We need a motion-control camera robot: a six-axis arm on a rolling pedestal. The customer is a rental house that sends its rigs out every week for tabletop, product and effects shoots. The crew is different each time and things get knocked. Whatever sits at the camera end must be replaceable at their depot, with hand tools, within an hour, and a camera swap on set should take two minutes. Plan on 100 rigs a year.

It carries 10 kg, centred about 100 mm off the flange, and reaches 1,420 mm from the first axis to the wrist centre. At full reach and full load the wrist still has to do 3.5 m/s, and moves must repeat within ±0.1 mm so passes can be layered. With the camera upright and level, the lens works from 0.75 to 1.75 m above the floor. The rig stays under 400 kg for the tail lift and rolls through a 900 mm clear doorway. We can't bolt it to studio floors, and it must not fall over in any pose. If the mains fail, the arm stops and holds.

The tool flange is ISO 9409-1-31.5. Their camera is roughly a 100 mm cube with two 1/4-20 threads on top, 26 mm apart, and it works with 15 mm rods at 60 mm centres. Near the camera they want 24 V at 4 A, a bus line, four signal cores and 6 mm air. The controller is a separate cabinet on 230 V single phase, with six inverters and brake outputs. Aim for €30,000 a rig in parts and labour, without cabinet and camera. We have our own machining, sheet metal, welding, coating and nylon printing. Moulders, foundries, forges, extruders, spinners and gear grinders are all within a day's drive.

## Design

## What a fast swing does to a rig that stands loose

The hard case is full stretch, full load, 3.5 m/s. I estimate the links at 17, 15, 6 and 1.5 kg. Mass times radius from the first axis is then 17×0.46 + 15×0.86 + 6×1.3 + 1.5×1.45 + 10×1.6, plus 2 for the column, or about 49 kg m.

- Weight: 49 × 9.81 = 480 N m.
- Swing: 3.5/1.42 = 2.465 rad/s, so 49 × 2.465² = 298 N outward at shoulder height, 1.22 m: 363 N m.

Together that is about 845 N m of tipping moment. I want 1.5 times that in hand, 1,270 N m, from a rig under 400 kg.

## Choices that set the layout

| Question | Taken | Weighed and dropped |
|---|---|---|
| Pedestal height | 770 mm, shoulder at 1,219 | 300 mm: the upright lens tops out near 1,510 mm, under the 1,750 asked |
| Footing | Four pull-out outriggers | Corner jacks alone, 280 mm out: 3,530 N × 0.28 = 990 N m. Ballast to reach 1,270 needs a 460 kg rig |
| First-axis motor | Beside the axis, geared to a hollow reducer | On the axis: it blocks the cable way, and cables outside the column get snagged |
| Upper link | Closed box | Open channel with the same walls: about 40 times softer in torsion |
| Wrist motors | In the wrist fork | Behind the elbow, with concentric shafts: 1.7 kg less at the wrist, but the wrist no longer lifts off as a unit |

The outrigger feet stand 640 mm out. One leg sits 38 mm aside so that front and rear legs pass each other when stowed, which leaves the nearest tipping line 439 mm out: 360 × 9.81 × 0.439 = 1,550 N m. At the point of tipping two feet carry everything, 1,766 N each. On a leg 335 mm clear of its socket, a 30 × 4 mm tube (section modulus 3,200 mm³) sees about 185 MPa, so the legs are S355. The controller limits the tipping moment to 1,000 N m.

## Torque, axis by axis

The load's centre is taken 100 mm beyond the flange and up to 100 mm off the last axis. A2 to A6 show the static need. A1 shows 54 kg m² brought to 2.46 rad/s in 0.3 s; the motor's own rotor comes on top and draws on the peak.

| Axis | Need, N m | Rated / peak, N m | Drive |
|---|---|---|---|
| A1 | 440 | 600 / 1,000 | 2 kW, gears 24:76, hollow cycloidal 36.75:1 |
| A2 | 385 | 600 / 1,400 | 2 kW, cycloidal 121:1 |
| A3 | 140 | 245 / 500 | 1 kW, cycloidal 107.66:1 |
| A4 | 21 | 33 / 60 | 200 W, gears 30:50, hollow strain wave 50:1 |
| A5 | 21 | 29 / 56 | 150 W, belt 32:37, strain wave 100:1 |
| A6 | 10 | 18 / 35 | 150 W, belt 36:42, mitre gears, strain wave 50:1 |

A1 turns at 220°/s, or 5.5 m/s at the wrist, so tipping sets the limit and not the motor. Its reducer's own bearing pair carries the column and must be ordered for about 550 N m of tilt, plus what hard braking adds.

The A1 gears have 0.1 mm of backlash. Placed ahead of the reducer, that becomes 0.1/76/36.75 × 1,420 = 0.05 mm at full reach. This is why the flanks are ground after hardening.

## Links that stay stiff

The upper link is 98 mm wide at its waist. Its box is 71 mm deep with walls of 10 to 12 mm, and it is closed from hub to hub. Twelve M10 screws on a 102 mm circle, at 35 kN each and a friction of 0.15, hold 12 × 35,000 × 0.15 × 0.051 = 3,200 N m against A2's peak of 1,400. Hardened washers keep the pressure on the aluminium to 160 MPa; that asks for A356 in temper T6, which the model doesn't name yet.

Base and column are ductile iron. They add little to the swinging inertia, and their weight helps the rig stand. Past the shoulder, the large castings are aluminium.

## A wrist that comes off on four screws

Both wrist motors lie across the fork, with belts under side covers. With the camera and its dovetail plate off and A5 straight, a driver reaches four M5 screws through plugged holes. The motor plugs are reached through two 36 mm hand holes, once the strap over them is off. A spigot and a diamond pin locate the new wrist.

The camera hangs on a bridge that slides onto a dovetail and locks with one hex-key screw. That screw bears in a closed notch, so a slack camera cannot slide off.

## How the pieces are made at 100 a year

The cost aim rules out die-casting tools and custom joint motors. The link also cannot be milled from solid: the block would weigh about 35 kg, and a cutter cannot make the closed box.

| Pieces | Material | Process | What it asks of the shape |
|---|---|---|---|
| Base, column | Ductile iron | Sand-cast, milled | Draft, core openings, stock on seats |
| Link, arm housing, forearm tube, fork, connector box | A356 | Sand-cast, milled | Draft and stock; cores in all but the box, the link's held through two windows |
| Frame | S235 tube 50 × 5, plate | Sawn, laser or plasma cut, welded | Square cuts, jig-drilled holes |
| Outriggers, sockets | S355 tube | Sawn, drilled | One size slides in the other |
| Tread panels | 5052 sheet | Punched, embossed | Flat metal round each screw |
| Gears of A1 and A4 | 16MnCr5 | Turned, hobbed, hardened, ground | Open ends for the hob |
| Sleeves, shafts, trunnion, tool flange | C45 | Turned | Steps that can be turned from one end or the other |
| Gear case, tilt housing, camera mount | 6061-T6 | Milled or turned | Few set-ups |
| Lids, motor plates | S235 sheet | Laser-cut | Flat |
| Wrist covers, conduit clamps, cable cap | PA12 | Powder-printed | No tooling |

Motors with brakes and resolvers, reducers, bearings, belts, casters, levelling feet and connectors are bought.

## Cables through six joints

Two bundles are gripped under the base's deck and rise through a sleeve of 49 mm bore. Between that grip and the column, 640 mm or more of loose length takes A1's ±170°. They leave the column in two conduits, clamped along the link. One enters the arm housing and feeds A3 to A6, with the wrist wires passing A4 in a 16 mm bore. The other brings bus, signals, 24 V and air to a bracket under the arm.

## Building and servicing it

1. Weld and coat the frame; fit casters, jacks, outriggers and top plate.
2. On a stand, join column, A1 reducer and base, then add the shoulder, link and elbow.
3. Draw in the cables while the base is open, then close the connector box.
4. Fit the forearm and the bench-built wrist, then the covers.
5. Hoist the arm by three eyebolts, bolt it down with six M16 and zero the axes.

Motors unbolt from outside the castings on A1 to A3. A4's sits inside the arm housing and comes out with its gear case.

## Against the brief

| Target | Verdict |
|---|---|
| 10 kg | Held still on every axis, by the estimated link masses; to be tested at full speed |
| 1,420 mm reach | Met: 150 + 610 + √(660² + 20²) = 1,420 |
| 3.5 m/s, full load and reach | To be tested; about 845 N m at steady speed and 975 at the end of the 0.3 s ramp, against the 1,000 limit |
| ±0.1 mm | To be tested; the A1 gears alone can take 0.05 |
| Lens at 0.75 to 1.75 m | Met: from below 0.4 to above 1.9 m |
| Under 400 kg | Met by estimate: 360 kg |
| 900 mm doorway | Met: 796 mm over the stowed feet |
| Does not fall over | Met by estimate for any held pose with all outriggers down: 480 N m against 1,550; hard braking is to be tested. Missed on the casters, where a full-speed swing tips it and nothing keeps the drives off |
| Mains failure | Every axis has a brake; to be tested |
| Camera end in an hour, camera in two minutes | To be timed |
| Flange, camera threads, rods | Met: seven M5 threads and a 5 mm pin hole on a 31.5 mm circle; two 1/4-20 screws 26 mm apart; 15 mm rods at 60 mm |
| Cabinet | Not designed here; the arm's power connector has separate motor and brake contacts for each axis |
| Services near the camera | Missed in part: all four are there, but their sockets sit on the arm housing, 410 to 540 mm behind the wrist centre, and loose leads must bridge the rest. A set of extension leads, strapped along the forearm, must bring sockets to the wrist; its loop past A4 has still to be worked out |
| 100 a year at €30,000 | Not costed; parts and labour must be added up before release. Castings, drives of catalogue sizes and printed covers are chosen with it in mind |

Trade-offs I accept, and hazards that must still be cured:

- If the mains fail at full speed, all brakes drop together. I estimate 80 J into a stand that takes 170 J to overturn, so a foot may lift and settle. The cabinet must store enough energy for the inverters to brake the arm gently before the brakes drop; how much has to be worked out.
- A1's peak torque can twist the feet on a smooth floor: 0.4 × 3,530 × 0.43 = 610 N m of grip. The controller must therefore limit acceleration so that A1 puts no more than 450 N m of twist on the stand; the 0.3 s ramp takes 440. A dropped A1 brake slips only at 6.4 × 116.4 = 745 N m and can still twist the feet, so the energy store has to cure this too.
- On its casters the rig is narrow, with wheels about 400 mm apart, so it rolls only with the arm folded. Nothing enforces this yet, and a full-speed swing there tips it: 845 N m against 3,530 × 0.178 = 628, since the wheels can trail 26 mm inward of pivots that stand 204 mm out. Each outrigger needs a switch that keeps the drives off until the leg is out and its foot down, and a pin lock that opens only with the arm folded. How the switch senses a loaded foot, and how switches and locks are wired to the cabinet, has to be worked out.
- A4 and A6 have no hard stops; only the controller limits them. They travel 370° and 700°, more than a fixed lug allows, so trailing stops have to be worked out.

The model that follows still lacks the link's temper T6, the extension leads, the outriggers' switches and pin locks, and the stops of A4 and A6. All of them, and the cabinet's energy store, must be in place before any rig is released.

design.py (build123d, millimetres) builds the pieces and their assembly, and ends with product, the parts list, where each made piece names the folder of its shop programs. Part 1 of 6:

FILE: design.py
"""Motion-control camera robot: a six-axis arm of 1,420 mm reach and 10 kg payload on a rolling pedestal."""
import math
from bisect import bisect
from collections import namedtuple
from dataclasses import dataclass, replace
from functools import cache
from itertools import accumulate

from build123d import *


# ---------------------------------------------------------------- Axes
PEDESTAL_TOP = 770
SHOULDER_X, SHOULDER_Z = 150, 450
LINK_LENGTH = 610
FOREARM_LENGTH, FOREARM_Z = 660, 20
FLANGE_X = 80
POSE = {"A1": -9, "A2": -84, "A3": 114, "A4": 0, "A5": 60, "A6": -4}
LIMITS = {"A1": (-170, 170), "A2": (-185, 65), "A3": (-137, 163), "A4": (-185, 185), "A5": (-120, 120), "A6": (-350, 350)}

# ---------------------------------------------------------------- Standards and shop sizes
PITCH = {3: 0.5, 4: 0.7, 5: 0.8, 6: 1.0, 6.35: 1.27, 8: 1.25, 10: 1.5, 12: 1.75, 16: 2.0}
CLEARANCE = {3: 3.4, 4: 4.5, 5: 5.5, 6: 6.6, 8: 9, 10: 11, 12: 13.5, 16: 18}
CAP_HEAD = {3: (5.5, 2.5), 4: (7, 3), 5: (8.5, 4), 6: (10, 5), 6.35: (9.5, 4.76), 8: (13, 6), 10: (16, 8), 12: (18, 10)}  # ISO 4762: across, key
BUTTON_HEAD = {3: (5.7, 1.65, 2), 4: (7.6, 2.2, 2.5), 5: (9.5, 2.75, 3), 10: (17.5, 5.5, 6)}  # ISO 7380: across, high, key
SUNK_HEAD = {3: (6.72, 2)}  # ISO 10642: across, key
HEXAGON = {5: (8, 3.5, 4.7), 10: (16, 6.4, 8.4), 16: (24, 10, 14.8)}  # ISO 4017 and 4032: flats, head, nut
KEY = {8: (3, 1.4), 14: (5, 2.3), 16: (5, 2.3), 22: (6, 2.8), 30: (4, 1.8)}  # DIN 6885, and the servo makers' 3 key on an 8 shaft: width, depth in the hub
WASHER = {8: (16, 8.4, 1.6), 10: (20, 10.5, 2), 16: (30, 17, 3)}  # ISO 7089: outside, bore, thick
Bearing = namedtuple("Bearing", "bore outside width")
B688, B6705, B6805, B6813, B6908 = Bearing(8, 16, 5), Bearing(25, 32, 4), Bearing(25, 37, 7), Bearing(65, 85, 10), Bearing(40, 62, 12)
DOWEL_D, DOWEL_LENGTH = 6, 16  # ISO 2338
LEAD_IN = 0.5
PRESS_FIT = 0.012  # outer rings of bearings, each against a shoulder, and the shanks of diamond pins
SHRINK_FIT = 0.025  # the keyed A4 wheel, whose bore opens by 0.048 at 160 C
SLIDE_FIT = 0.02  # the keyed pinions, which come off when a motor is changed, and the outer rings of floating bearings
LOCATOR_FIT = 0.04  # the head of a diamond pin in its H7 hole
DRIVE_FIT = 0.09  # grooved pins, over their ridges
PILOT_PLAY = 0.02  # spigots of the cycloidal reducers in their H7 seats
STOCK = 3
DRAFT = 2
ROOF = 1.1  # draft of the widest cast faces
DRILL_POINT = 140
X, Y, Z = Vector(1, 0, 0), Vector(0, 1, 0), Vector(0, 0, 1)
ON_FLOOR = (Align.CENTER, Align.CENTER, Align.MIN)
CENTRE = ((0, 0),)


def facing(normal, x=0, y=0, z=0):
    """The plane through a point that looks along normal. Its first axis is X, or Y if it looks along X."""
    return Plane((x, y, z), x_dir=Y if abs(normal.X) > 0.99 else X, z_dir=normal)


def ring(diameter, count, start=0):
    return tuple((diameter / 2 * math.cos(a), diameter / 2 * math.sin(a)) for a in (math.radians(start + 360 * k / count) for k in range(count)))


def polar(radius, angle, u=0, v=0):
    return u + radius * math.cos(math.radians(angle)), v + radius * math.sin(math.radians(angle))


def corners(u, v):
    return ((u, v), (-u, v), (-u, -v), (u, -v))


def rounded_box(u0, u1, v0, v1, r):
    return ((u0 + r, v0 + r, r), (u1 - r, v0 + r, r), (u1 - r, v1 - r, r), (u0 + r, v1 - r, r))


def both_sides(*circles):
    """The circles (u, v, r) of half an outline, and then their mirror images across v = 0."""
    return (*circles, *((u, -v, r) for u, v, r in reversed(circles) if v))


@dataclass(frozen=True)
class Holes:
    """Like holes that go down from a face.

    kind: "drill", "tap", "ream", "pocket" (flat floor), "bore" (a fitting pocket) or "seat" (a bore with a lead-in).
    lift: the height of cast stock or rounding that the hole passes before it reaches the face.
    fine: the pitch of a fine thread.
    tip: the drill's point angle.
    sink: the diameter of a 90 degree countersink.
    """
    plane: Plane
    spots: tuple
    d: float
    depth: float
    kind: str = "drill"
    through: bool = False
    lift: float = 0
    fine: float = 0
    tip: float = DRILL_POINT
    sink: float = 0

    def places(self, above=0):
        return [self.plane.location * Pos(u, v, above) for u, v in self.spots]

    def clearance(self, grip, lift=0):
        """The holes that the screws of these threads pass in a piece of that thickness."""
        return Holes(self.plane.offset(grip), self.spots, CLEARANCE[self.d], grip, through=True, lift=lift)

    def counterbores(self, d, depth):
        return Holes(self.plane.offset(depth), self.spots, d, depth, "pocket")

    def from_behind(self):
        """The same through holes, seen from their other end."""
        back = Plane(self.plane.offset(-self.depth).origin, x_dir=self.plane.x_dir, z_dir=-self.plane.z_dir)
        return replace(self, plane=back, spots=tuple((u, -v) for u, v in self.spots))

    def moved(self, place):
        return replace(self, plane=Plane(place * self.plane.location))

    def threads(self):
        return [{"male": False, "d": self.d, "pitch": self.pitch, "from": list(a.position), "to": list(b.position)}
                for a, b in zip(self.places(), self.places(-self.depth))]

    @property
    def pitch(self):
        return self.fine or PITCH.get(self.d, 0)

    @property
    def drill_size(self):
        return {"tap": round(self.d - self.pitch + 0.01, 1), "ream": round(self.d - 0.2, 1)}.get(self.kind, self.d)

    @property
    def drill_depth(self):
        """To the end of the full diameter."""
        return self.depth + (0 if self.through else {"tap": 2.5 * self.pitch, "ream": 1}.get(self.kind, 0))

    @property
    def point(self):
        return self.drill_size / 2 / math.tan(math.radians(self.tip / 2))


def dowel_holes(plane, *spots):
    """Where dowels are pressed home under a joint face, and the deeper holes of the piece that goes over them."""
    pressed = Holes(plane, spots, DOWEL_D, DOWEL_LENGTH / 2, "ream")
    return pressed, replace(pressed, plane=plane.offset(pressed.depth + 1), depth=pressed.depth + 1).from_behind()


# ---------------------------------------------------------------- Zeroing and end stops
# A1 to A4 are zeroed where a gauge's feeler, pushed in by a dial probe, drops into the notch of the next link; A5 and A6 where two ticks meet
ZEROED_AT = {"A1": 0, "A2": -70, "A3": 90, "A4": 0, "A5": 0, "A6": 0}
Notch = namedtuple("Notch", "plane length depth")  # a V of 90 degrees along the plane's first axis
GAUGE_NOTCH, TICK, FEELER_D, SHORT_FEELER, LONG_FEELER, FEELER_GAP = 1.2, 0.4, 3, 12, 46, 0.7
# A lug at each end of the link meets a buffer, and the neck a bumper, just past the controller's limits
OVERRUN, LUG_R, AXIS_BUFFER_R, AXIS_BUFFER, BUFFER_STUD = 2, 14, 15, 24, 18
A2_STOP_R, A2_LUG_ANGLE, A3_STOP_R = 110, -20, 94
BUMPER_D, BUMPER_HEIGHT, BUMPER_STEM = 10, 6, 5


def buffer_angles(radius, low, high):
    """Where two buffers stand for a lug that swings from one angle to the other."""
    beyond = OVERRUN + 2 * math.degrees(math.asin((LUG_R + AXIS_BUFFER_R) / 2 / radius))
    return low - beyond, high + beyond


def gauge_holes(plane, wall):
    """A gauge's thread, and the way for its feeler through the rest of the wall."""
    return Holes(plane, CENTRE, 8, 8, "tap"), Holes(plane, CENTRE, FEELER_D + 2, wall, through=True)


# ---------------------------------------------------------------- Bought drives
Servo = namedtuple("Servo", "frame body length flange pilot spigot circle bolt shaft reach")
MAIN_SERVO = Servo(122, 157, 204, 12, 110, 5, 145, 8, 22, 50)
ELBOW_SERVO = Servo(90, 122, 160, 10, 80, 3, 100, 6, 16, 40)
ROLL_SERVO = Servo(60, 88, 112, 7, 50, 3, 70, 4, 14, 25)
WRIST_SERVO = Servo(40, 97, 111, 7, 30, 2.5, 46, 3, 8, 13)

# Face seals of the three oil rooms: a cord of 1.5 in a recess of 1.15 is squeezed by 23%
FACE_CORD, FACE_RECESS, HUB_RING, DECK_RING = 1.5, 1.15, 55, 80
PLUG_LENGTH = 8  # DIN 906 M10x1


def ring_recess(plane, bore):
    return Holes(plane, CENTRE, bore + 4, FACE_RECESS, "pocket")


def oil_port(plane, wall, spots=CENTRE):
    return Holes(plane, spots, 10, wall, "tap", True, fine=1)


Cycloid = namedtuple("Cycloid", "flange_d flange spigot_d spigot carrier_d output bore case_bolt case_spots output_bolt output_spots")
A1_UNIT = Cycloid(250, 22, 210, 10, 186, 64, 73, 10, ring(232, 10, 18), 12, ring(150, 9))
A2_UNIT = Cycloid(183, 16, 150, 32, 130, 28, 38, 8, ring(168, 12, 15), 10, ring(102, 12, 15))
A3_UNIT = Cycloid(133, 16, 110, 28, 94, 28, 30, 6, ring(122, 12, 15), 8, ring(72, 9))

# A unit's housing is its ring and, in A5, a nose in front of that. In A5 and A6 the crossed rollers run between the end of the cup and the output face.
# A5 is the flat unit of size 20, 70 x 29.7, with an input cover; its component set is 14 long.
# A6 has the long cup of size 17, whose circular spline is itself a slice of the neck: of the set's 32, the generator's hub takes 6 in the rear boss.
Wave = namedtuple("Wave", "ring_d ring nose_d nose cup_d cup hub_d rollers output ring_bolt ring_spots output_bolt output_spots")
A4_UNIT = Wave(90, 22, 90, 22, 68, 18, 68, (1, 14, 17), 34, 4, ring(80, 12, 15)[1:-1], 5, ring(40, 8))
A5_UNIT = Wave(70, 13, 58, 29.5, 51, 15.5, 44, (4.5, 21, 25.5), 32, 3, ring(64, 12, 15), 4, ring(30, 10, 18))
A6_UNIT = Wave(62, 38.5, 62, 38.5, 44, 27, 38, (4.5, 29.5, 34), 41, 3, tuple(polar(27, side + a) for side in (90, 270) for a in (-42, -14, 14, 42)), 3, ring(32, 8, 22.5))
GENERATOR_Z, UNIT_BACK, CUP_FLOOR, END_FLOAT = (3.5, 9.5), 1.5, 1, 0.2

Gear = namedtuple("Gear", "module teeth start end")
A1_PINION, A1_WHEEL = Gear(2, 24, 251, 273), Gear(2, 76, 252, 272)
A4_PINION, A4_WHEEL = Gear(1, 30, 15, 26), Gear(1, 50, 16, 26)
BACKLASH = 0.025  # of the module, off each wheel, whose flanks are ground after hardening: 0.05 of lost motion at full reach from A1
A1_MOTOR_X = -A1_WHEEL.module * (A1_PINION.teeth + A1_WHEEL.teeth) / 2
A4_MOTOR_Y = A4_WHEEL.module * (A4_PINION.teeth + A4_WHEEL.teeth) / 2
BELT_PITCH, BELT_WIDTH, BELT_THICK = 3, 6, 1.3  # 3GT; the teeth, which stand 1.14 inside this back, are left undrawn
PULLEY_LIFT, PULLEY_WIDTH, PULLEY_TRACK, PULLEY_HUB = 5, 8.4, 6.8, 1.5  # each hub stands against a shoulder
# The tail of the A5 motor lies between the strands of the A6 belt: the A6 pulleys are larger to clear it, and narrower to clear the cover
Pulleys = namedtuple("Pulleys", "motor_teeth driven_teeth width")
A5_PULLEYS, A6_PULLEYS = Pulleys(32, 37, PULLEY_WIDTH), Pulleys(36, 42, 7.8)
MITRE_TEETH, MITRE_DISTANCE, MITRE_SCREW = 20, 20, 15.5  # module 1
SMALL_SHAFT, SHAFT_COLLAR, SMALL_KEY, KEY_SEAT = 8, 10, 8, 1.8  # the peak of 1.1 N m presses a key's flank with 46 MPa
KEY_TOP = SMALL_SHAFT / 2 - KEY_SEAT + KEY[SMALL_SHAFT][0]

# ---------------------------------------------------------------- Pedestal
PEDESTAL, TUBE, TUBE_WALL, FRAME_BOTTOM = 610, 50, 5, 108
TOP_PLATE, PLATE = 25, 10
FLOOR_PLATE, SEAT_D, SEAT_DEPTH = 20, 440, 1  # the arm stands on a seat that is milled flat
POST_AT = (PEDESTAL - TUBE) / 2
RAIL_TOP = FRAME_BOTTOM + TUBE
FRAME_TOP = PEDESTAL_TOP - TOP_PLATE - PLATE
CROSS_RAIL, LONG_RAIL = PEDESTAL - 2 * TUBE, 712
JACK_X, JACK_BUSH = 330, 25
TOP_PAD, TOP_BOLT_AT = 78, 265
CASTER_AT, CASTER_PAD, CASTER_PLATE, CASTER_TRAIL, WHEEL_D, WHEEL_WIDTH = (254, 204), 100, 4, 26, 76, 52
SOCKET, SOCKET_WALL, SOCKET_LENGTH = 35, 2, 270
OUTRIGGER, OUTRIGGER_WALL, OUTRIGGER_FROM, OUTRIGGER_TO, OUTRIGGER_FOOT, OUTRIGGER_BUSH, LOCK_PIN_AT = 30, 4, 140, 662, 640, 16, 285
# Stowed, the front and rear legs pass each other side by side and the shorter side legs end beside them: all four are pinned, and the rig is 796 x 946 over its feet
REAR_LEG_X, SIDE_SOCKET_OUT, SIDE_OUTRIGGER_FROM, STOW, SIDE_STOW, LEG_STOP = 38, 70, 271, 280, 205, (30, 20)
SOCKET_Z, LOCK_PIN = FRAME_BOTTOM - SOCKET / 2, SOCKET + 8
FOOT_D, FOOT_HEIGHT, FOOT_SEAT = 76, 22, 23
PANEL_THICK, PANEL_TOP, PANEL_NOTCH, PANEL_HOLE = 2, 740, 54, 6.5
TREAD_PITCH, TREAD_LENGTH, TREAD_WIDTH, TREAD_HEIGHT = 33, 22, 3, 1.2  # embossed rather than rolled
PANEL_SCREW_Z = (180, 430, FRAME_TOP - TUBE / 2)
PANEL_SPOTS = {notched: (*((s * POST_AT, z) for s in (-1, 1) for z in heights), (0, heights[-1]), (0, FRAME_BOTTOM + TUBE / 2))
               for notched, heights in ((False, PANEL_SCREW_Z), (True, PANEL_SCREW_Z[1:]))}

RAIL_THREAD = Holes(facing(-Y, y=-TUBE / 2), CENTRE, 5, TUBE_WALL, "tap", True)
POST_THREADS = [Holes(facing(-Y, y=-TUBE / 2), tuple((0, z) for z in PANEL_SCREW_Z), 5, TUBE_WALL, "tap", True).moved(Rot(0, 0, a)) for a in (0, 90)]
JACK_BORES = Holes(facing(Z, z=TUBE / 2), ((-JACK_X, 0), (JACK_X, 0)), JACK_BUSH, TUBE, through=True)
OUTRIGGER_BORE = Holes(facing(Z, OUTRIGGER_FOOT, 0, OUTRIGGER / 2), CENTRE, OUTRIGGER_BUSH, OUTRIGGER, through=True)
LOCK_PIN_HOLE = Holes(facing(Y, LOCK_PIN_AT, SOCKET / 2), CENTRE, 8.2, SOCKET, through=True)
Leg = namedtuple("Leg", "start socket_out stow")
LONG_LEG, SIDE_LEG = Leg(OUTRIGGER_FROM, 0, STOW), Leg(SIDE_OUTRIGGER_FROM, SIDE_SOCKET_OUT, SIDE_STOW)
PIN_HOLES = {leg: [LOCK_PIN_HOLE.moved(Pos(leg.socket_out + x, 0)) for x in (0, leg.stow)] for leg in (LONG_LEG, SIDE_LEG)}
TOP_PAD_THREAD = Holes(facing(Z, z=PLATE), CENTRE, 10, PLATE, "tap", True)
CASTER_THREADS = Holes(facing(-Z), corners(39, 39), 8, PLATE, "tap", True)
ROBOT_SEAT = Holes(facing(Z, z=SEAT_DEPTH), CENTRE, SEAT_D, SEAT_DEPTH, "pocket")
TOP_PLATE_HOLES = Holes(ROBOT_SEAT.plane, corners(TOP_BOLT_AT, TOP_BOLT_AT), CLEARANCE[10], TOP_PLATE, through=True)
CORNER_BOLT, SIDE_BOLT, HEEL = 130, (34, 170), (-164, 112)
BASE_THREADS = Holes(facing(Z), tuple((x, s * y) for s in (1, -1) for x, y in ((CORNER_BOLT, CORNER_BOLT), SIDE_BOLT, (-CORNER_BOLT, CORNER_BOLT))),
                     16, TOP_PLATE - SEAT_DEPTH, "tap", True)
TOP_PLATE_DOWELS = Holes(facing(Z), tuple((HEEL[0], s * HEEL[1]) for s in (1, -1)), 10, 14, "ream")

# ---------------------------------------------------------------- Base, from its mounting face
DRUM_R, BAND_R, BAND_Z, BASE_TOP, BASE_WALL, FOOT_THICK, FOOT_GRIP = 150, 153, 235, 254, 10, 20, 16
NECK_X, NECK_HALF, NECK_UNDER, NECK_TOP = -198, 100, 11, 223
DECK_UNDER, DECK_TOP = 156, 177
A1_OUTPUT_Z = DECK_TOP - 3
A1_MOUNT_Z = A1_OUTPUT_Z + A1_UNIT.output
A1_SEAT = facing(-Z, z=A1_MOUNT_Z)
FLANK_END, LOBE_R, FOOT_EDGE = (-102, 133), 22, 4
BASE_PLAN = both_sides((0, 0, DRUM_R), (*FLANK_END, 10), (FLANK_END[0] - 23, NECK_HALF + 12, -12), (NECK_X + 11, NECK_HALF - 14, 14), (NECK_X + 9, 0, 14))
# The foot follows the drum and swells into a lobe round each bolt
FOOT_PLAN = both_sides((125, 0, 30), (CORNER_BOLT, CORNER_BOLT, LOBE_R), (88, 165, -28), (*SIDE_BOLT, LOBE_R), (-8, 180, -18), (-62, 124, 30), (-96, 190, -42),
                       (-CORNER_BOLT, CORNER_BOLT, LOBE_R), (-164, 140, -10), (*HEEL, 16), (HEEL[0] - 3, 0, 16))
WINDOW_HALF, WINDOW_Z = 76, (36, 168)
BOX_DEPTH, BOX_Z, BOX_SLOPE, LID_THICK = 22, (16, 214), (18, 28), 3
GASKET_SHEET, GASKET = 1, 0.8  # free and squeezed
BOX_REAR = NECK_X - GASKET - BOX_DEPTH
LID_X = BOX_REAR - GASKET - LID_THICK
LID_HALF, LID_Z = 96, (20, 184)
LABEL_SIZE, LABEL_Z = (92, 68, 0.3), (42, 144)
BUFFER_X, BUFFER_Z, BUFFER_SIZE = -189, 220, (30, 28, 36)
BUFFER_FOOT, BUFFER_SCREW_Y, BUFFER_SEAT = 6, 30, 34
RIM_INSIDE, A1_GAUGE_ANGLE, A1_GAUGE_Z, NOTCH_PIN_D, NOTCH_PIN_LENGTH = 136, 194, 276, 6, 36
SLEEVE_D, SLEEVE_BORE, SLEEVE_TOP, SLEEVE_FLANGE_D, SLEEVE_FLANGE = 55, 49, 299, 80, 5

BASE_BOLT_HOLES = BASE_THREADS.clearance(FOOT_GRIP)
BASE_BOLT_SEATS = BASE_BOLT_HOLES.counterbores(32, 6)
BASE_DOWELS, BASE_PIN = Holes(facing(-Z), TOP_PLATE_DOWELS.spots, TOP_PLATE_DOWELS.d, 11, "ream"), 24
A1_CARRIER_SEAT = Holes(facing(Z, z=DECK_TOP), CENTRE, A1_UNIT.carrier_d, DECK_TOP - A1_OUTPUT_Z, "seat")
A1_CARRIER_THREADS = Holes(facing(-Z, z=A1_OUTPUT_Z), A1_UNIT.output_spots, A1_UNIT.output_bolt, 20, "tap")
A1_CARRIER_HOLES = A1_CARRIER_THREADS.clearance(A1_OUTPUT_Z - DECK_UNDER)
DECK_FACE = Holes(facing(-Z, z=DECK_UNDER - STOCK), CENTRE, 176, STOCK, "pocket")
SLEEVE_SEAT = Holes(facing(Z, z=A1_OUTPUT_Z), CENTRE, SLEEVE_D, A1_OUTPUT_Z - DECK_UNDER, "bore", True)
SLEEVE_THREADS = Holes(facing(-Z, z=DECK_UNDER), ring(69, 4, 45), 5, 9, "tap")
DECK_RECESS, SLEEVE_RECESS = ring_recess(SLEEVE_SEAT.plane, DECK_RING), ring_recess(SLEEVE_THREADS.plane, SLEEVE_D)
TIE_BAR_THREADS = Holes(SLEEVE_THREADS.plane, ((-32, 43), (-32, -43)), 6, 11, "tap")
# The oil of A1 drains from beside the sleeve through the deck to the far side
DRAIN_TURN, DRAIN_R, DRAIN_Z = Rot(0, 0, 10), 34, 163
DRAIN_WELL = Holes(SLEEVE_SEAT.plane, ((0, DRAIN_R),), 6, A1_OUTPUT_Z - DRAIN_Z).moved(DRAIN_TURN)
DRAIN_WAY = Holes(facing(Y, 0, DRUM_R + 1, DRAIN_Z), CENTRE, 9, DRUM_R - DRAIN_R, tip=118).moved(DRAIN_TURN)
A1_DRAIN = replace(oil_port(DRAIN_WAY.plane, 11), through=False, lift=1)
BUFFER_THREADS = Holes(facing(Z, BUFFER_X, 0, BUFFER_Z), ((0, BUFFER_SCREW_Y), (0, -BUFFER_SCREW_Y)), 10, 17, "tap")
BUFFER_FACE = BUFFER_THREADS.counterbores(BUFFER_SEAT, NECK_TOP + 1 - BUFFER_Z)
BOX_THREADS = Holes(Plane((NECK_X, 0, 0), x_dir=-Y, z_dir=-X), tuple((s * 87, z) for s in (-1, 1) for z in (32, 102, 172)), 6, 11, "tap")

# Connector plate: places are (y, z)
POWER_SOCKET, DATA_SOCKET, EARTH_STUD = (-46, 120), (-54, 50), (-24, 50)
EARTH_WASHER, EARTH_LUG = 0.6, 1
EARTH_NUTS = (LID_THICK + EARTH_WASHER, LID_THICK + EARTH_WASHER + HEXAGON[5][2] + 2 * EARTH_LUG)  # two lugs lie between them
USER_SOCKETS = {"bus": (-5, 150), "supply": (-5, 124), "signal": (-5, 98), "air": (-5, 72)}
# M12 to IEC 61076-2: each line has a coding of its own, so that no plug fits a neighbour
CODING, CODING_RIBS = {"bus": "D", "supply": "T", "signal": "A"}, {"A": (45,), "D": (0, 180), "T": (90, 210, 330)}
BOARD_AT, BOARD_SIZE, BOARD_THICK, BOARD_LIFT, BOARD_SPOTS = (39, 110), (72, 108), 1.6, 7, corners(32, 50)

# The tie bar hangs under the deck. It grips the two bundles and is the arm's earth bar; places are (y, z)
TIE_BAR_X, TIE_BAR_HALF, TIE_BAR_TOE, TIE_BAR_THICK, TIE_BAR_BEND_R = -60, 52, -24, 3, 3
BUNDLE_SPOTS, BUNDLE_BORE, GROMMET_D = ((84, 56), (-84, 56)), 14, 22
TIE_BAR_BACK = facing(X, TIE_BAR_X)
EARTH_THREADS = Holes(facing(-X, TIE_BAR_X, 0, 118), ((-22, 0), (22, 0)), 5, 3, "tap", True)

# ---------------------------------------------------------------- Column, from the same face
DISC_R, DISC_UNDER, DISC_TOP, DISC_EDGE = 158, 257, 302, 5
# Each side of the rim has two flat pads for accessories, and a boss toward the stop lug: (x0, x1, z0, z1) and how far each stands from the middle
RIM_PAD_X, RIM_PAD_Z, RIM_PAD_Y = 57, 277, DISC_R + 1
RIM_BOSSES = (*(((x - 21, x + 21, RIM_PAD_Z - 15, RIM_PAD_Z + 15), RIM_PAD_Y) for x in (-RIM_PAD_X, RIM_PAD_X)), ((102, 122, 262, 293), 125))
BUTTRESS_HALF, COLUMN_WALL, BARREL_R, BARREL_HALF = 38, 8, 97, 42
A1_MOTOR_Z, MOTOR_SEAT_R = 390, 57
BUTTRESS = ((-19, 300, 12), (132, 300, 12), (SHOULDER_X, SHOULDER_Z, 86), (120, 420, 110), (23, 454, 18))
STOP_LUG = ((166, 240, 5), (190, 240, 5), (176, 258, 20), (200, 284, -12), (191, 330, 6), (150, 375, 10), (140, 270, 8), (153, 252, -7))
STOP_LUG_HALF = 13
GAUGE_LUG, GAUGE_LUG_Y = ((190, 470, 8), (229, 470, 8), (227, 538, 8), (170, 538, 8)), (-36, 5)
SEAT_RIB, SEAT_RIB_HALF = ((-158, 296, 5), (-150, 296, 5), (-153, 364, 4)), 6
LUG_TIP_Y = -47  # of the link's stop lugs
GEAR_ROOM_TOP, HUB_BEARING_Z, SEAL_Z, PINION_BEARING_Z = 284, 274, 286, 288
CAP_R, CAP_HEIGHT, CAP_WALL = 86, 42, 3
GLAND_AT, GLAND_PLATE_D, GLAND_WINDOW, GLAND_PLATE = (32, 385), 72, 46, 4
# The harness branches inside the castings, and each conduit ends in a screwed fitting of its own
Fitting = namedtuple("Fitting", "thread reach bore flats body length conduit socket")
BRANCH_FITTING, MAIN_FITTING, FITTING_PITCH = Fitting(12, 8, 8, 15, 14.6, 20, 10.1, 14), Fitting(20, 15, 15, 27, 26, 26, 20.5, 19), 1.5
GLAND_PLATE_THREADS = Holes(facing(Z, z=GLAND_PLATE), ring(30, 4, 90), BRANCH_FITTING.thread, GLAND_PLATE, "tap", True, fine=FITTING_PITCH)
DECK_SLOPE = Pos(0, 0, DISC_TOP) * Rot(ROOF, 0, 0)

A2_SEAT = facing(-Y, SHOULDER_X, -BARREL_HALF, SHOULDER_Z)
A1_MOTOR_SEAT = facing(Z, A1_MOTOR_X, 0, A1_MOTOR_Z)
A2_MOTOR_SEAT = Plane((SHOULDER_X, BARREL_HALF, SHOULDER_Z), x_dir=-Z, z_dir=Y)
COLUMN_GLAND = facing(Y, GLAND_AT[0], BARREL_HALF, GLAND_AT[1])
HUB_BEARING_SEAT = Holes(facing(-Z, z=HUB_BEARING_Z), CENTRE, 85 - PRESS_FIT, 10, "seat")
SEAL_SEAT = Holes(facing(-Z, z=HUB_BEARING_Z + 10), CENTRE, 72, SEAL_Z - HUB_BEARING_Z - 2, "seat")
SLEEVE_WAY = Holes(facing(-Z, z=SEAL_Z + 8), CENTRE, SLEEVE_D + 2, SLEEVE_TOP - SEAL_Z - 7, "pocket")
PINION_BEARING_SEAT = Holes(facing(Z, A1_MOTOR_X, 0, PINION_BEARING_Z + B6908.width + 2), CENTRE, B6908.outside + SLIDE_FIT, B6908.width + 3, "seat")
A1_GAUGE_THREAD = Holes(facing(X, DISC_R, 0, A1_GAUGE_Z), CENTRE, 8, SHORT_FEELER, "tap", True).moved(Rot(0, 0, A1_GAUGE_ANGLE))
NOTCH_PIN_HOLE = Holes(facing(Z, DISC_R - SHORT_FEELER - FEELER_GAP - NOTCH_PIN_D / 2, 0, BASE_TOP), CENTRE, 5, 12, "ream"
                       ).moved(Rot(0, 0, A1_GAUGE_ANGLE + ZEROED_AT["A1"]))
A2_GAUGE_AT = polar(A2_STOP_R, A2_LUG_ANGLE - ZEROED_AT["A2"], SHOULDER_X, SHOULDER_Z)
A2_GAUGE_HOLES = gauge_holes(facing(Y, A2_GAUGE_AT[0], LUG_TIP_Y + FEELER_GAP + LONG_FEELER, A2_GAUGE_AT[1]), -GAUGE_LUG_Y[0])
A2_GAUGE_SEAT = A2_GAUGE_HOLES[0].counterbores(17, GAUGE_LUG_Y[1] + 1)
A2_BUFFER_SPOTS = tuple(polar(A2_STOP_R, a, SHOULDER_X, SHOULDER_Z) for a in buffer_angles(A2_STOP_R, *(A2_LUG_ANGLE - limit for limit in reversed(LIMITS["A2"]))))
A2_BUFFER_THREADS = Holes(facing(-Y, y=-BARREL_HALF), A2_BUFFER_SPOTS, 16, BUFFER_STUD + 1, "tap", True)
A2_BUFFER_SEATS = A2_BUFFER_THREADS.counterbores(2 * AXIS_BUFFER_R + 10, STOCK)
STOP_LUG_HOLE = Holes(facing(-Y, 178, -STOP_LUG_HALF, 252), CENTRE, 18, 2 * STOP_LUG_HALF, through=True)
RIM_THREADS = [*(Holes(facing(s * Y, 0, s * RIM_PAD_Y, RIM_PAD_Z), ((-RIM_PAD_X, 0), (RIM_PAD_X, 0)), 8, 12, "tap") for s in (-1, 1)),
               *(Holes(facing(-Y, 0, -DISC_R, RIM_PAD_Z), CENTRE, 6, 6, "tap").moved(Rot(0, 0, a)) for a in (-5.5, 5.5))]
# Three eyebolts DIN 580 M10 lift the arm, two on the disc and one on the shoulder, each square to its face. As built, the arm's centre of mass (x = 80, z = 402)
# lies 60 inside their triangle and 35 under the plane of their eyes
EYEBOLT_THREADS = [Holes(Plane(DECK_SLOPE), ((0, -139),), 10, DISC_TOP - GEAR_ROOM_TOP - 1, "tap", True).moved(Rot(0, 0, a)) for a in (0, 180)]
SHOULDER_EYE_THREAD = Holes(Plane(Pos(195, 0, sum(GAUGE_LUG[-1][1:])) * Rot(DRAFT, 0, 0)), ((0, -14),), 10, 18, "tap")
FORK_PIN_HOLE = Holes(facing(Y, -3, BUTTRESS_HALF, 354), CENTRE, 6, COLUMN_WALL + 1, "ream", True)
A1_FILLER = oil_port(facing(Z, -25, 80, DISC_TOP - 1), DISC_TOP - 1 - GEAR_ROOM_TOP)
A2_PORTS = [oil_port(facing(Z, 0, 4, BARREL_R), 31).moved(Pos(SHOULDER_X, 0, SHOULDER_Z) * Rot(0, a, 0)) for a in (0, 138)]  # filler and drain
CAP_THREADS = Holes(Plane(DECK_SLOPE), ((-28, -68), (8, -74)), 4, 8, "tap")
CENTRE_GEAR_THREADS = Holes(facing(Z, z=A1_WHEEL.start), ring(96, 6), 5, 6, "tap", True)
CENTRE_GEAR_WEB, CENTRE_GEAR_BORE, CENTRE_GEAR_PILOT, CENTRE_GEAR_HUB = 14, 58, 70, 65

# ---------------------------------------------------------------- Conduit clamps
CLAMP_LENGTH, CLAMP_WIDTH, CLAMP_AXIS, CLAMP_CAP, CLAMP_GRIP = 82, 30, 18, 15, 24
CONDUIT_D, CONDUIT_PITCH, CLAMP_SPOTS = 20.4, 23, ((0, 33), (0, -33))
COLUMN_CLAMP_ANGLE = -52
COLUMN_CLAMP = DECK_SLOPE * Rot(0, 0, COLUMN_CLAMP_ANGLE) * Pos(114, -4, 0) * Rot(0, 0, -13)


def clamp_threads(place):
    return Holes(Plane(place), CLAMP_SPOTS, 5, 13, "tap")


# ---------------------------------------------------------------- Link arm, from A2 along the link
LINK_INNER, LINK_PARTING, LINK_WEB, LINK_FLOOR, LINK_OUTER, LINK_RIM = -68, -74, -88, -145, -154, 15  # depths
LINK_WALL, LINK_WINDOWS = 10, ((215, 13), (440, 13))
PORT_D, PORT_GRIP = 36, 4.5  # core holes of the link and hand holes of the fork, shut by snap-in plugs
LOWER_HUB_R, UPPER_HUB_R, HUB_RIM = 81, 66, 12
LINK_OUTLINE = ((0, 0, LOWER_HUB_R), (370, -732, -700), (LINK_LENGTH, 0, UPPER_HUB_R), (480, 3064, -3000))
LINK_CLAMP_X, LINK_CLAMP_Z, LINK_RIB, LINK_BOSS = (163, 492), 13, 22, (318, 52)
LINK_CLAMPS = [facing(-Y, x, LINK_OUTER, LINK_CLAMP_Z).location for x in LINK_CLAMP_X]
CARRIER_Y = -BARREL_HALF - A2_UNIT.output
HUB_GRIP, HUB_BOSS_Y = 16, -112
LINK_HUBS = ((0, LOWER_HUB_R, 35, A2_UNIT), (LINK_LENGTH, UPPER_HUB_R, 22, A3_UNIT))  # place, radius, middle boss, reducer
LINK_SEATS = [Holes(facing(Y, x, LINK_INNER), CENTRE, unit.carrier_d, LINK_INNER - CARRIER_Y, "seat") for x, _, _, unit in LINK_HUBS]
LINK_HOLES = [Holes(facing(-Y, x, CARRIER_Y), unit.output_spots, unit.output_bolt, 0).clearance(HUB_GRIP) for x, _, _, unit in LINK_HUBS]
LINK_SPOT_FACES = [holes.counterbores(d, 6) for holes, d in zip(LINK_HOLES, (22, 18))]
HUB_PORTS = oil_port(facing(-Y, y=HUB_BOSS_Y), CARRIER_Y - HUB_BOSS_Y, ((0, 0), (LINK_LENGTH, 0)))
HUB_RECESSES = [ring_recess(facing(Y, x, CARRIER_Y), HUB_RING) for x, _, _, _ in LINK_HUBS]
TOOLING_HOLES = Holes(facing(Y, y=LINK_PARTING), (*((x, -27) for x in LINK_CLAMP_X), (LINK_CLAMP_X[0], 5)), 7, LINK_PARTING - LINK_OUTER, through=True)  # under the clamps
LINK_PORTS = Holes(facing(-Y, y=LINK_PARTING - LINK_WALL), LINK_WINDOWS, PORT_D, PORT_GRIP, "pocket", True).from_behind()
LINK_PORT_SEATS = LINK_PORTS.counterbores(PORT_D + 4, LINK_WALL - PORT_GRIP)
CARRIER_DOWELS = {A2_UNIT: polar(40, 0), A3_UNIT: polar(39, 20)}
LINK_DOWELS = [dowel_holes(facing(-Y, x, CARRIER_Y), CARRIER_DOWELS[unit]) for x, _, _, unit in LINK_HUBS]
LINK_RIM_THREADS = Holes(facing(-Y, y=LINK_OUTER), ((60, 63), (60, -58), (560, 52), (560, -46)), 5, 8, "tap")
A2_LUG_AT = polar(A2_STOP_R, A2_LUG_ANGLE)
A2_LUG_TIP = Plane(Rot(0, -A2_LUG_ANGLE, 0) * facing(Y, A2_STOP_R, LUG_TIP_Y).location)
A2_NOTCH = Notch(A2_LUG_TIP, 2 * LUG_R + 8, GAUGE_NOTCH)
A3_GAUGE_X = LINK_LENGTH - A3_UNIT.flange_d / 2 - FEELER_GAP - LONG_FEELER
A3_LUG = ((A3_GAUGE_X + 2, LUG_R - 4, 4), (A3_GAUGE_X + 2, 4 - LUG_R, 4), (LINK_LENGTH - A3_STOP_R, 0, LUG_R))
A3_GAUGE_HOLES = gauge_holes(facing(-X, A3_GAUGE_X, LUG_TIP_Y - 8), LINK_LENGTH - A3_STOP_R + LUG_R + 1 - A3_GAUGE_X)
A3_GAUGE_SEAT = Holes(facing(Y, A3_GAUGE_X - 6, LUG_TIP_Y), ((0, -LUG_R - 8), (0, LUG_R + 8)), 12, 18)  # a slot between these two spots
LINK_BOSS_THREAD = Holes(facing(-Y, y=LINK_OUTER), (LINK_BOSS,), 8, 12, "tap")
LINK_EARTH_THREAD = Holes(facing(-Y, 260, LINK_FLOOR - 3, LINK_CLAMP_Z), CENTRE, 5, LINK_WALL + 3, "tap", True)
LINK_EARTH_SEAT = LINK_EARTH_THREAD.counterbores(18, 4)

# ---------------------------------------------------------------- Arm housing, from A3 along the forearm
ELBOW_R, ARM_FRONT, ARM_WALL, ARM_FAR, ARM_ROOM_X = 70, 268, 7, 86, 48
# x, bottom, top, far side, near side, fullness (near, far), parting
ARM_ROWS = ((5, -62, 62, -35, 35, (4, 4), 0), (60, -60, 66, -42, 38, (3.2, 3.5), 0), (110, -42, 71, -68, 45, (2.4, 3), 0),
            (160, -34, 73, -ARM_FAR, 52, (2, 3.2), 0), (210, -33, 73, -ARM_FAR, 53, (2, 3.2), 0), (ARM_FRONT + 6, -33, 73, -ARM_FAR, 53, (2, 3.2), 0))
ARM_MOUTH = ((0, 0, 33), (62, -22, 11), (62, 22, 11))
A3_SEAT = facing(-Y, y=-BARREL_HALF)
A3_MOTOR_SEAT = facing(Y, y=BARREL_HALF)
A3_MOTOR_RECESS = ring_recess(A3_MOTOR_SEAT, ELBOW_SERVO.pilot)
A3_PORT = oil_port(facing(-X, -ELBOW_R, 4), 19)  # the arm turns it up to fill and down to drain
ARM_GLAND = facing(Y, 108, ARM_FAR, 16)
ARM_FACE = facing(X, ARM_FRONT, 0, FOREARM_Z)
# The near side is a frame of ribs round a deep pocket; a ring rib and a shallower pocket lie ahead of it. Each pocket has an outline and a floor
RIB_Y, RIB_WIDTH, RING_RIB_X, RING_RIB = -44, 9, (131, 146), 3.5
RIB_FRAME = ((72, -36, 7), (112, -19, 10), (112, 46, 10), (62, 49, 7))
ARM_POCKETS = (((*RIB_FRAME, (0, 0, -ELBOW_R - 1)), -27), (rounded_box(151, 183, -8, 46, 9), -37))
# One buffer, on a pad in the deep pocket, meets the link's lug at both ends of A3's travel
A3_BUFFER_SIZE, A3_BUFFER_GRIP = (26, 60, 24), 14
A3_BUFFER = Rot(0, -sum(LIMITS["A3"]) / 2, 0) * facing(-Y, A3_STOP_R - 3, -36).location
A3_BUFFER_THREADS = Holes(Plane(A3_BUFFER), ((0, 16), (0, -16)), 8, 16, "tap", True)
A3_BUFFER_SEAT = A3_BUFFER_THREADS.counterbores(32, STOCK)
# The two conduits of the A3 motor leave by a pad under the arm, 36 behind the nearest camera socket; a pin in the roof takes the tie at which the harness branches
OUTLET_PAD, OUTLET_PAD_Y = (74, 98, -58, -38), (12, 34)
OUTLET_THREADS = Holes(facing(-Z, 86, 0, -55), ((0, 0), (0, -22)), BRANCH_FITTING.thread, 20, "tap", True, fine=FITTING_PITCH)
OUTLET_SEATS = OUTLET_THREADS.counterbores(26, STOCK + 1)
ARM_PIN_HOLE = replace(FORK_PIN_HOLE, plane=facing(Z, 126, 18, 71), depth=ARM_WALL + 1, lift=2)
BRACKET_Y, BRACKET_LOW_Y, BRACKET_THICK, BRACKET_BEND_Z, BRACKET_BEND_R = -56, -17, 4, -9, 4
BRACKET_X, BRACKET_Z, BRACKET_TAB = (84, 192, 222, 264), (-90, -56, -6, 74), 60
BRACKET_SOCKETS = {"bus": (122, -72), "signal": (166, -72), "supply": (214, -71), "air": (250, -74)}
BRACKET_EYE = (98, -80)
BRACKET_PAD = (232, 262, 0, 50)
BRACKET_THREADS = Holes(facing(-Y, y=BRACKET_Y), ((253, 10), (253, 40)), 6, 14, "tap")
BRACKET_LUG, LUG_BACK = ((144, -28, 12), (144, -64, 9)), 5  # backs the lower plate against a hand on its plugs
LUG_THREAD = replace(BRACKET_THREADS, plane=facing(-Y, y=BRACKET_LOW_Y), spots=(BRACKET_LUG[1][:2],))
LUG_FACE = LUG_THREAD.counterbores(30, STOCK)
TAB_END = BRACKET_Y - BRACKET_THICK - BRACKET_BEND_R - BRACKET_TAB
ARM_CLAMP = facing(X, BRACKET_X[1] - BRACKET_BEND_R, TAB_END + CLAMP_WIDTH / 2, 33).location
# The motor conduit runs straight on from that clamp into a fitting, which passes the bracket and screws into the arm housing
INLET_AT = (ARM_CLAMP.position.X + CLAMP_AXIS, ARM_CLAMP.position.Z + CONDUIT_PITCH / 2)
INLET_THREAD = Holes(facing(-Y, y=BRACKET_Y), (INLET_AT,), MAIN_FITTING.thread, 28, "tap", True, fine=FITTING_PITCH)
INLET_HOLE = Holes(INLET_THREAD.plane.offset(BRACKET_THICK), (INLET_AT,), MAIN_FITTING.thread + 1, BRACKET_THICK, through=True)
INLET_BOSS_R = 15

# A4 gear case, from the arm's front face
CASE_LENGTH, CASE_GRIP, CASE_OUTLINE = 34, 12, ((0, 0, 53), (48, -12, 37), (48, 12, 37))
A4_SEAT_Z, CASE_FLOOR, A4_SLEEVE_GRIP = CASE_LENGTH - 2, 15, 9.5
A4_BEARING_Z = CASE_FLOOR - B6705.width
A4_SLEEVE_D, A4_SLEEVE_BORE, A4_SLEEVE_LENGTH = 19, 16, 78
CASE_THREADS = Holes(facing(Z), (*ring(93, 6)[1:], (62, 38), (62, -38)), 5, 10, "tap")
CASE_HOLES = CASE_THREADS.clearance(CASE_GRIP)
SCALLOP = 11
A4_SEAT = Holes(facing(Z, z=CASE_LENGTH), CENTRE, A4_UNIT.ring_d, CASE_LENGTH - A4_SEAT_Z, "seat")
A4_RING_THREADS = Holes(facing(Z, z=A4_SEAT_Z), A4_UNIT.ring_spots, A4_UNIT.ring_bolt, 9, "tap")
A4_WHEEL_ROOM = Holes(facing(Z, z=A4_SEAT_Z), CENTRE, 55, A4_SEAT_Z - CASE_FLOOR, "pocket")
A4_BEARING_SEAT = Holes(facing(Z, z=CASE_FLOOR), CENTRE, B6705.outside + SLIDE_FIT, B6705.width, "seat")
A4_COLLAR_ROOM = Holes(facing(Z, z=A4_BEARING_Z), CENTRE, B6705.outside - 2, A4_BEARING_Z - A4_SLEEVE_GRIP, "pocket")
A4_SLEEVE_SEAT = Holes(facing(-Z), CENTRE, A4_SLEEVE_D, A4_SLEEVE_GRIP, "seat", True)
CASE_DOWELS = dowel_holes(facing(Z), *ring(84, 2, 90))
A4_MOTOR_SEAT = facing(-Z, A4_MOTOR_Y)
A4_PINION_ROOM = Holes(A4_MOTOR_SEAT, CENTRE, 34, 28.5, "pocket")
A4_SCREW_ROOM = Holes(A4_MOTOR_SEAT.offset(-A4_PINION_ROOM.depth), CENTRE, 12, 2.3, "pocket")
GAUGE_FLAT, GAUGE_HOLDER_WIDTH = 50, 20
GAUGE_THREADS = Holes(facing(Y, 0, GAUGE_FLAT, 20), ((-5, 0), (5, 0)), 4, 7, "tap")
GAUGE_HOLDER = ((12, GAUGE_FLAT), (32, GAUGE_FLAT), (34, 56), (56, 56), (57, 70), (18, 80), (12, 76))

# ---------------------------------------------------------------- Forearm and wrist, from the wrist centre
A4_OUTPUT_X = ARM_FRONT + A4_SEAT_Z + A4_UNIT.output - FOREARM_LENGTH
TUBE_REAR, FORK_REAR = ARM_FRONT + CASE_LENGTH + 1 - FOREARM_LENGTH, -170
TUBE_FRONT = FORK_REAR
TUBE_R, TUBE_CAST_WALL, TUBE_WEB, TUBE_RIM, TUBE_BORE = (52.5, 49), 6, 10, 18, 50
FORK_SPIGOT_D, FORK_SPIGOT = 66, 3
FORK_HALF, FORK_GAP, FORK_CROTCH, NOSE_R = 49, 33, -62, 38  # widths
PULLEY_Y = FORK_HALF + PULLEY_LIFT
BAY_X, BAY_HALF, BAY_SIDE, BAY_WINDOW = (-159, -70), 37.5, 27, 26.5
A5_MOTOR_X, A6_MOTOR_X, MOTOR_PLATE, TENSION = -93.7, -136.5, 3, 4
PLATE_SPOTS = ((0, 30.5), (0, -30.5))
# Tube, fork and covers share one skin. Its sections are ovals of tangent arcs: half the width and height, and the centre and radius of a corner
Oval = namedtuple("Oval", "half high y z r")
WRIST_HALF = 67.5
ROOT_OVAL, NOSE_OVAL = Oval(WRIST_HALF, TUBE_R[1], 34, 13, 31), Oval(WRIST_HALF, NOSE_R + 2, FORK_HALF, 25.2, 13)
COVER_WALL, COVER_GRIP, COVER_BOSS_D, COVER_REAR = 2, 4, 10.4, FORK_REAR + 0.5
COVER_SPOTS = tuple((x, s * 31.5) for x in (-29, -68, -158) for s in (1, -1))
COVER_FIELD, COVER_DIMPLES, COVER_SINK = (-122, -20, -14, 14), ((24, 6), (24, -6)), 0.5
STRAP_WIDTH, STRAP_THICK, REAR_STRAP_X, FRONT_STRAP_X = 32, 2, -297, -120
FLARE_X = REAR_STRAP_X + STRAP_WIDTH / 2 + 2

TUBE_SKIRT = Holes(facing(-X, TUBE_REAR), CENTRE, A4_UNIT.ring_d + 3, A4_OUTPUT_X - 3 - TUBE_REAR, "pocket")
TUBE_SEAT = Holes(facing(-X, A4_OUTPUT_X - 3), CENTRE, A4_UNIT.hub_d, 3, "seat")
TUBE_WAY = Holes(facing(-X, A4_OUTPUT_X), CENTRE, 27, TUBE_WEB + STOCK, "pocket", True)
A4_SEAL_SEAT = Holes(TUBE_WAY.plane, CENTRE, 30, 7, "seat")
TUBE_HOLES = Holes(facing(-X, A4_OUTPUT_X), A4_UNIT.output_spots, CLEARANCE[A4_UNIT.output_bolt], TUBE_WEB + STOCK, through=True)
TUBE_MOUTH = Holes(facing(X, TUBE_FRONT), CENTRE, TUBE_BORE, TUBE_FRONT - A4_OUTPUT_X - TUBE_WEB, "pocket")
FORK_SEAT = Holes(facing(X, TUBE_FRONT), CENTRE, FORK_SPIGOT_D, FORK_SPIGOT + 0.5, "seat")

# With A5 straight, a driver passes the tilt housing and the motors to these screws, so the wrist goes on and off as one unit
FORK_THREADS = Holes(FORK_SEAT.plane, corners(21.5, 32), 5, TUBE_RIM + 4, "tap", True)
FORK_DOWEL = dowel_holes(FORK_SEAT.plane, (-40, 0))[0]
FORK_GRIP = BAY_X[0] - FORK_REAR
WIRE_SLOT = (22, 58)
ACCESS_HOLES = Holes(facing(X, FORK_CROTCH), FORK_THREADS.spots, 9.5, FORK_CROTCH - BAY_X[1] + 2, through=True)
BUMPER_HOLES = replace(ACCESS_HOLES, spots=((0, 32), (0, -32)), d=BUMPER_STEM)
# A hand hole lies over the two plugs of each motor
HAND_HOLES = [Holes(facing(s * Z, x - 2, 0, s * (BAY_HALF + PORT_GRIP)), CENTRE, PORT_D, PORT_GRIP, "pocket", True) for s, x in ((1, A5_MOTOR_X), (-1, A6_MOTOR_X))]
HAND_HOLE_SEATS = [hole.counterbores(PORT_D + 4, 7) for hole in HAND_HOLES]
A5_TICK = Notch(facing(X, NOSE_R + 0.2, -(FORK_GAP + FORK_HALF) / 2), FORK_HALF - FORK_GAP + 8, TICK)
FORK_SIDES = {"far": facing(Y, y=FORK_HALF), "near": facing(-Y, y=-FORK_HALF)}
A5_MOTOR_SIDE, A6_MOTOR_SIDE = facing(Y, A5_MOTOR_X, FORK_HALF), facing(-Y, A6_MOTOR_X, -FORK_HALF)
COVER_THREADS = {name: Holes(plane, COVER_SPOTS, 3, 8, "tap") for name, plane in FORK_SIDES.items()}
PLATE_THREADS = {"far": Holes(A5_MOTOR_SIDE, PLATE_SPOTS, 3, 8, "tap"), "near": Holes(A6_MOTOR_SIDE, PLATE_SPOTS, 3, 8, "tap")}

BALL_R, TILT_HALF, TILT_FRONT, TILT_WALL, TILT_RELIEF_D = 35, 23, 30, 6, 80
A5_OUTPUT_Y = TILT_HALF - 2
A5_BACK_Y = A5_OUTPUT_Y + A5_UNIT.output
A5_LIP_Y = A5_BACK_Y - A5_UNIT.ring
A5_SEAT = Holes(FORK_SIDES["far"], CENTRE, A5_UNIT.ring_d, FORK_HALF - A5_LIP_Y, "seat")
A5_LIP = Holes(facing(Y, y=A5_LIP_Y), CENTRE, A5_UNIT.nose_d + 0.4, A5_LIP_Y - FORK_GAP, "pocket", True)
A5_RING_THREADS = Holes(facing(Y, y=A5_LIP_Y), A5_UNIT.ring_spots, A5_UNIT.ring_bolt, A5_LIP.depth, "tap", True)
CARRIER_D, CARRIER_FLANGE_D, CARRIER_FLANGE, CARRIER_DEPTH = 52, 69, 3, 8
CARRIER_SEAT = Holes(FORK_SIDES["near"], CENTRE, CARRIER_D, FORK_HALF - FORK_GAP, "seat", True)
CARRIER_THREADS = Holes(FORK_SIDES["near"], ring(60, 4, 45), 3, 7, "tap")
TILT_RELIEFS = [Holes(facing(s * Y, y=s * (BALL_R + 1)), CENTRE, TILT_RELIEF_D, BALL_R + 1 - TILT_HALF, "pocket") for s in (1, -1)]
TILT_SEAT = Holes(facing(Y, y=TILT_HALF), CENTRE, A5_UNIT.hub_d, TILT_HALF - A5_OUTPUT_Y, "seat")
TILT_HOLES = Holes(facing(Y, y=A5_OUTPUT_Y), A5_UNIT.output_spots, CLEARANCE[A5_UNIT.output_bolt], TILT_WALL, through=True)
TRUNNION_D, TRUNNION_FLANGE_D, TRUNNION_FLANGE, JOURNAL_D = 38, 51, 4, 25
TILT_ROOM = Holes(facing(-Y, y=-TILT_HALF), CENTRE, TRUNNION_D, TILT_HALF + A5_OUTPUT_Y - TILT_WALL, "seat")
TRUNNION_THREADS = Holes(facing(-Y, y=-TILT_HALF), ring(45, 4, 45), 3, 7, "tap")
A6_BOSS_D, A6_BOSS = 28, 9.5
A6_SEAT = Holes(facing(X, TILT_FRONT), CENTRE, A6_BOSS_D, TILT_FRONT - 11, "seat")
A6_RING_THREADS = Holes(facing(X, TILT_FRONT), A6_UNIT.ring_spots, A6_UNIT.ring_bolt, 6.5, "tap")

# Tool flange ISO 9409-1-31.5, from its face
FLANGE_D, FLANGE_THICK, FLANGE_SPIGOT_D, FLANGE_SPIGOT = 61, 11, 40, 3
FLANGE_WEB = FLANGE_X - TILT_FRONT - A6_UNIT.output
TOOL_RECESS = Holes(facing(Z), CENTRE, 20, 5, "seat")
TOOL_THREADS = Holes(facing(Z), ring(31.5, 8)[1:], 5, FLANGE_WEB, "tap", True)
TOOL_PIN = Holes(facing(Z), ring(31.5, 8)[:1], 5, 6, "ream")
FLANGE_HOLES = replace(Holes(facing(Z, z=-FLANGE_WEB), A6_UNIT.output_spots, A6_UNIT.output_bolt, 0).clearance(4), d=3.2)  # ISO 273 fine: keeps each head off its narrow counterbore
FLANGE_COUNTERBORES = FLANGE_HOLES.counterbores(5.8, FLANGE_WEB - FLANGE_HOLES.depth)
A6_TICK = Notch(Plane((-FLANGE_D / 2, 0, -FLANGE_THICK / 2), x_dir=Z, z_dir=-X), FLANGE_THICK + 6, TICK)

# ---------------------------------------------------------------- Camera package, from the flange face
TO_FLANGE = Rot(180, 0, 0) * Rot(0, 0, -90)
DOVETAIL_WIDTH, DOVETAIL_LENGTH, DOVETAIL_BACK, DOVETAIL_THICK, DOVETAIL_NECK, DOVETAIL_ANGLE = 92, 110, 5, 14, 66, 60
BRIDGE_WIDTH, BRIDGE_LENGTH, BRIDGE_TOP, BRIDGE_UNDER, BRIDGE_CORNER, DOVETAIL_PLAY = 90, 80, -5.5, -54, 4, 0.05
# The bridge is waisted under its jaws and steps in to its foot; a nose stands out in front, between the rods
WAIST_HALF, WAIST_Z, WAIST_R, STEP_HALF, STEP_Z, STEP_BACK = 37, -23, 6, 35, -46, 5
NOSE_HALF, NOSE_DEPTH, ROD_RELIEF_D = 27, 10, 26
ROD_D, ROD_PITCH, ROD_Z, ROD_LENGTH, ROD_FRONT = 15, 60, -35, 150, -100  # 15 mm lightweight rod standard
CAMERA, CAMERA_DEPTH, LENS_D, LENS_LENGTH, LENS_Z = 102, 100, 82, 78, -114
CAMERA_UNDER = BRIDGE_UNDER - CAMERA
CAGE_THICK, CAGE_SIDE, CAGE_FLOOR = 10, (84, 84), (110, 92)
DOVETAIL_HOLES = TOOL_THREADS.clearance(8).moved(TO_FLANGE)
DOVETAIL_COUNTERBORES = DOVETAIL_HOLES.counterbores(9.5, DOVETAIL_THICK - DOVETAIL_HOLES.depth)
DOVETAIL_PIN = replace(TOOL_PIN, plane=facing(Z, z=DOVETAIL_THICK), depth=DOVETAIL_THICK, through=True).moved(TO_FLANGE)
ROD_BORES = Holes(facing(-Y, 0, -BRIDGE_LENGTH / 2, ROD_Z), ((-ROD_PITCH / 2, 0), (ROD_PITCH / 2, 0)), ROD_D, BRIDGE_LENGTH, through=True)
ROD_RELIEFS = Holes(ROD_BORES.plane, ROD_BORES.spots, ROD_RELIEF_D, NOSE_DEPTH, "pocket")
CAMERA_THREADS = Holes(facing(Z, z=BRIDGE_UNDER), ((0, -13), (0, 13)), 6.35, 9, "tap")  # 1/4-20 UNC
BRIDGE_HOLES = Holes(facing(Z, z=BRIDGE_UNDER + 12), CAMERA_THREADS.spots, 6.8, 12, through=True)
BRIDGE_COUNTERBORES = BRIDGE_HOLES.counterbores(11, -DOVETAIL_THICK - BRIDGE_UNDER - BRIDGE_HOLES.depth)
ROD_THREADS = [Holes(facing(s * X, s * BRIDGE_WIDTH / 2, -20, ROD_Z), CENTRE, 5, (BRIDGE_WIDTH - ROD_PITCH) / 2 - 5, "tap", True) for s in (-1, 1)]
SLIDE_THREAD = Holes(facing(-X, -BRIDGE_WIDTH / 2, 10, -10.5), CENTRE, 5, 11, "tap", True)
NOTCH_X, NOTCH_Y, NOTCH_WIDTH, NOTCH_DEPTH = DOVETAIL_NECK / 2 + 0.5, (2, 18), 8, 7  # the slide screw bears in this notch, whose ends keep a slack camera on
ACCESSORY_THREAD = replace(ROD_BORES, spots=CENTRE, d=5, depth=10, kind="tap", through=False)
GRIP_SLOTS = [Holes(facing(-Z, x, -DOVETAIL_LENGTH / 2, -DOVETAIL_THICK), ((0, 3), (0, -3)), 4, 8) for x in (-9, 0, 9)]  # in the dovetail's front end
THUMB_HEAD, THUMB_LENGTH = (20, 4), 16  # DIN 653 M5; it clamps the spare rod
ROD_FLANK = (ROD_PITCH + ROD_D - 0.1) / 2
CAGE_SIDE_SEAT = facing(-X, -CAMERA / 2, 0, CAMERA_UNDER + CAGE_SIDE[1] / 2 + 2)
CAGE_FLOOR_SEAT = facing(-Z, z=CAMERA_UNDER)
CAGE_THREADS = Holes(facing(Z), corners(30, 30), 4, 8, "tap")
CAGE_HOLES = CAGE_THREADS.clearance(5.5)
CAGE_COUNTERBORES = CAGE_HOLES.counterbores(8, CAGE_THICK - CAGE_HOLES.depth)
CAGE_SLOT, CAGE_SLOT_SPOTS, CAGE_CORNER = (40, 12), ((0, -28), (0, 0), (0, 28)), 8

BASE = Pos(0, 0, PEDESTAL_TOP - SEAT_DEPTH)
COLUMN = BASE * Rot(0, 0, POSE["A1"])
LINK = COLUMN * Pos(SHOULDER_X, 0, SHOULDER_Z) * Rot(0, POSE["A2"], 0)
ARM = LINK * Pos(LINK_LENGTH, 0, 0) * Rot(0, POSE["A3"], 0)
CASE = ARM * ARM_FACE.location
WRIST = ARM * Pos(FOREARM_LENGTH, 0, FOREARM_Z) * Rot(POSE["A4"], 0, 0)
TILT = WRIST * Rot(0, POSE["A5"], 0)
FLANGE = TILT * Rot(POSE["A6"], 0, 0) * facing(X, FLANGE_X).location
TOOL = FLANGE * TO_FLANGE.inverse()


# ================================================================ Modelling tools
def belt_path(circles, inset=0):
    """The taut outline round circles (u, v, r), anticlockwise; a negative r is a hollow. Gives (centre, r, start, middle, end) of each arc."""
    normals = []
    for (u0, v0, r0), (u1, v1, r1) in zip(circles, (*circles[1:], circles[0])):
        normals.append(math.atan2(v1 - v0, u1 - u0) - math.acos((r0 - r1) / math.hypot(u1 - u0, v1 - v0)))
    arcs = []
    for k, (u, v, r) in enumerate(circles):
        first, last = normals[k - 1], normals[k]
        sweep = (last - first) % math.tau if r > 0 else -((first - last) % math.tau)
        arcs.append(((u, v), r - inset, *((u + (r - inset) * math.cos(a), v + (r - inset) * math.sin(a)) for a in (first, first + sweep / 2, last))))
    return arcs
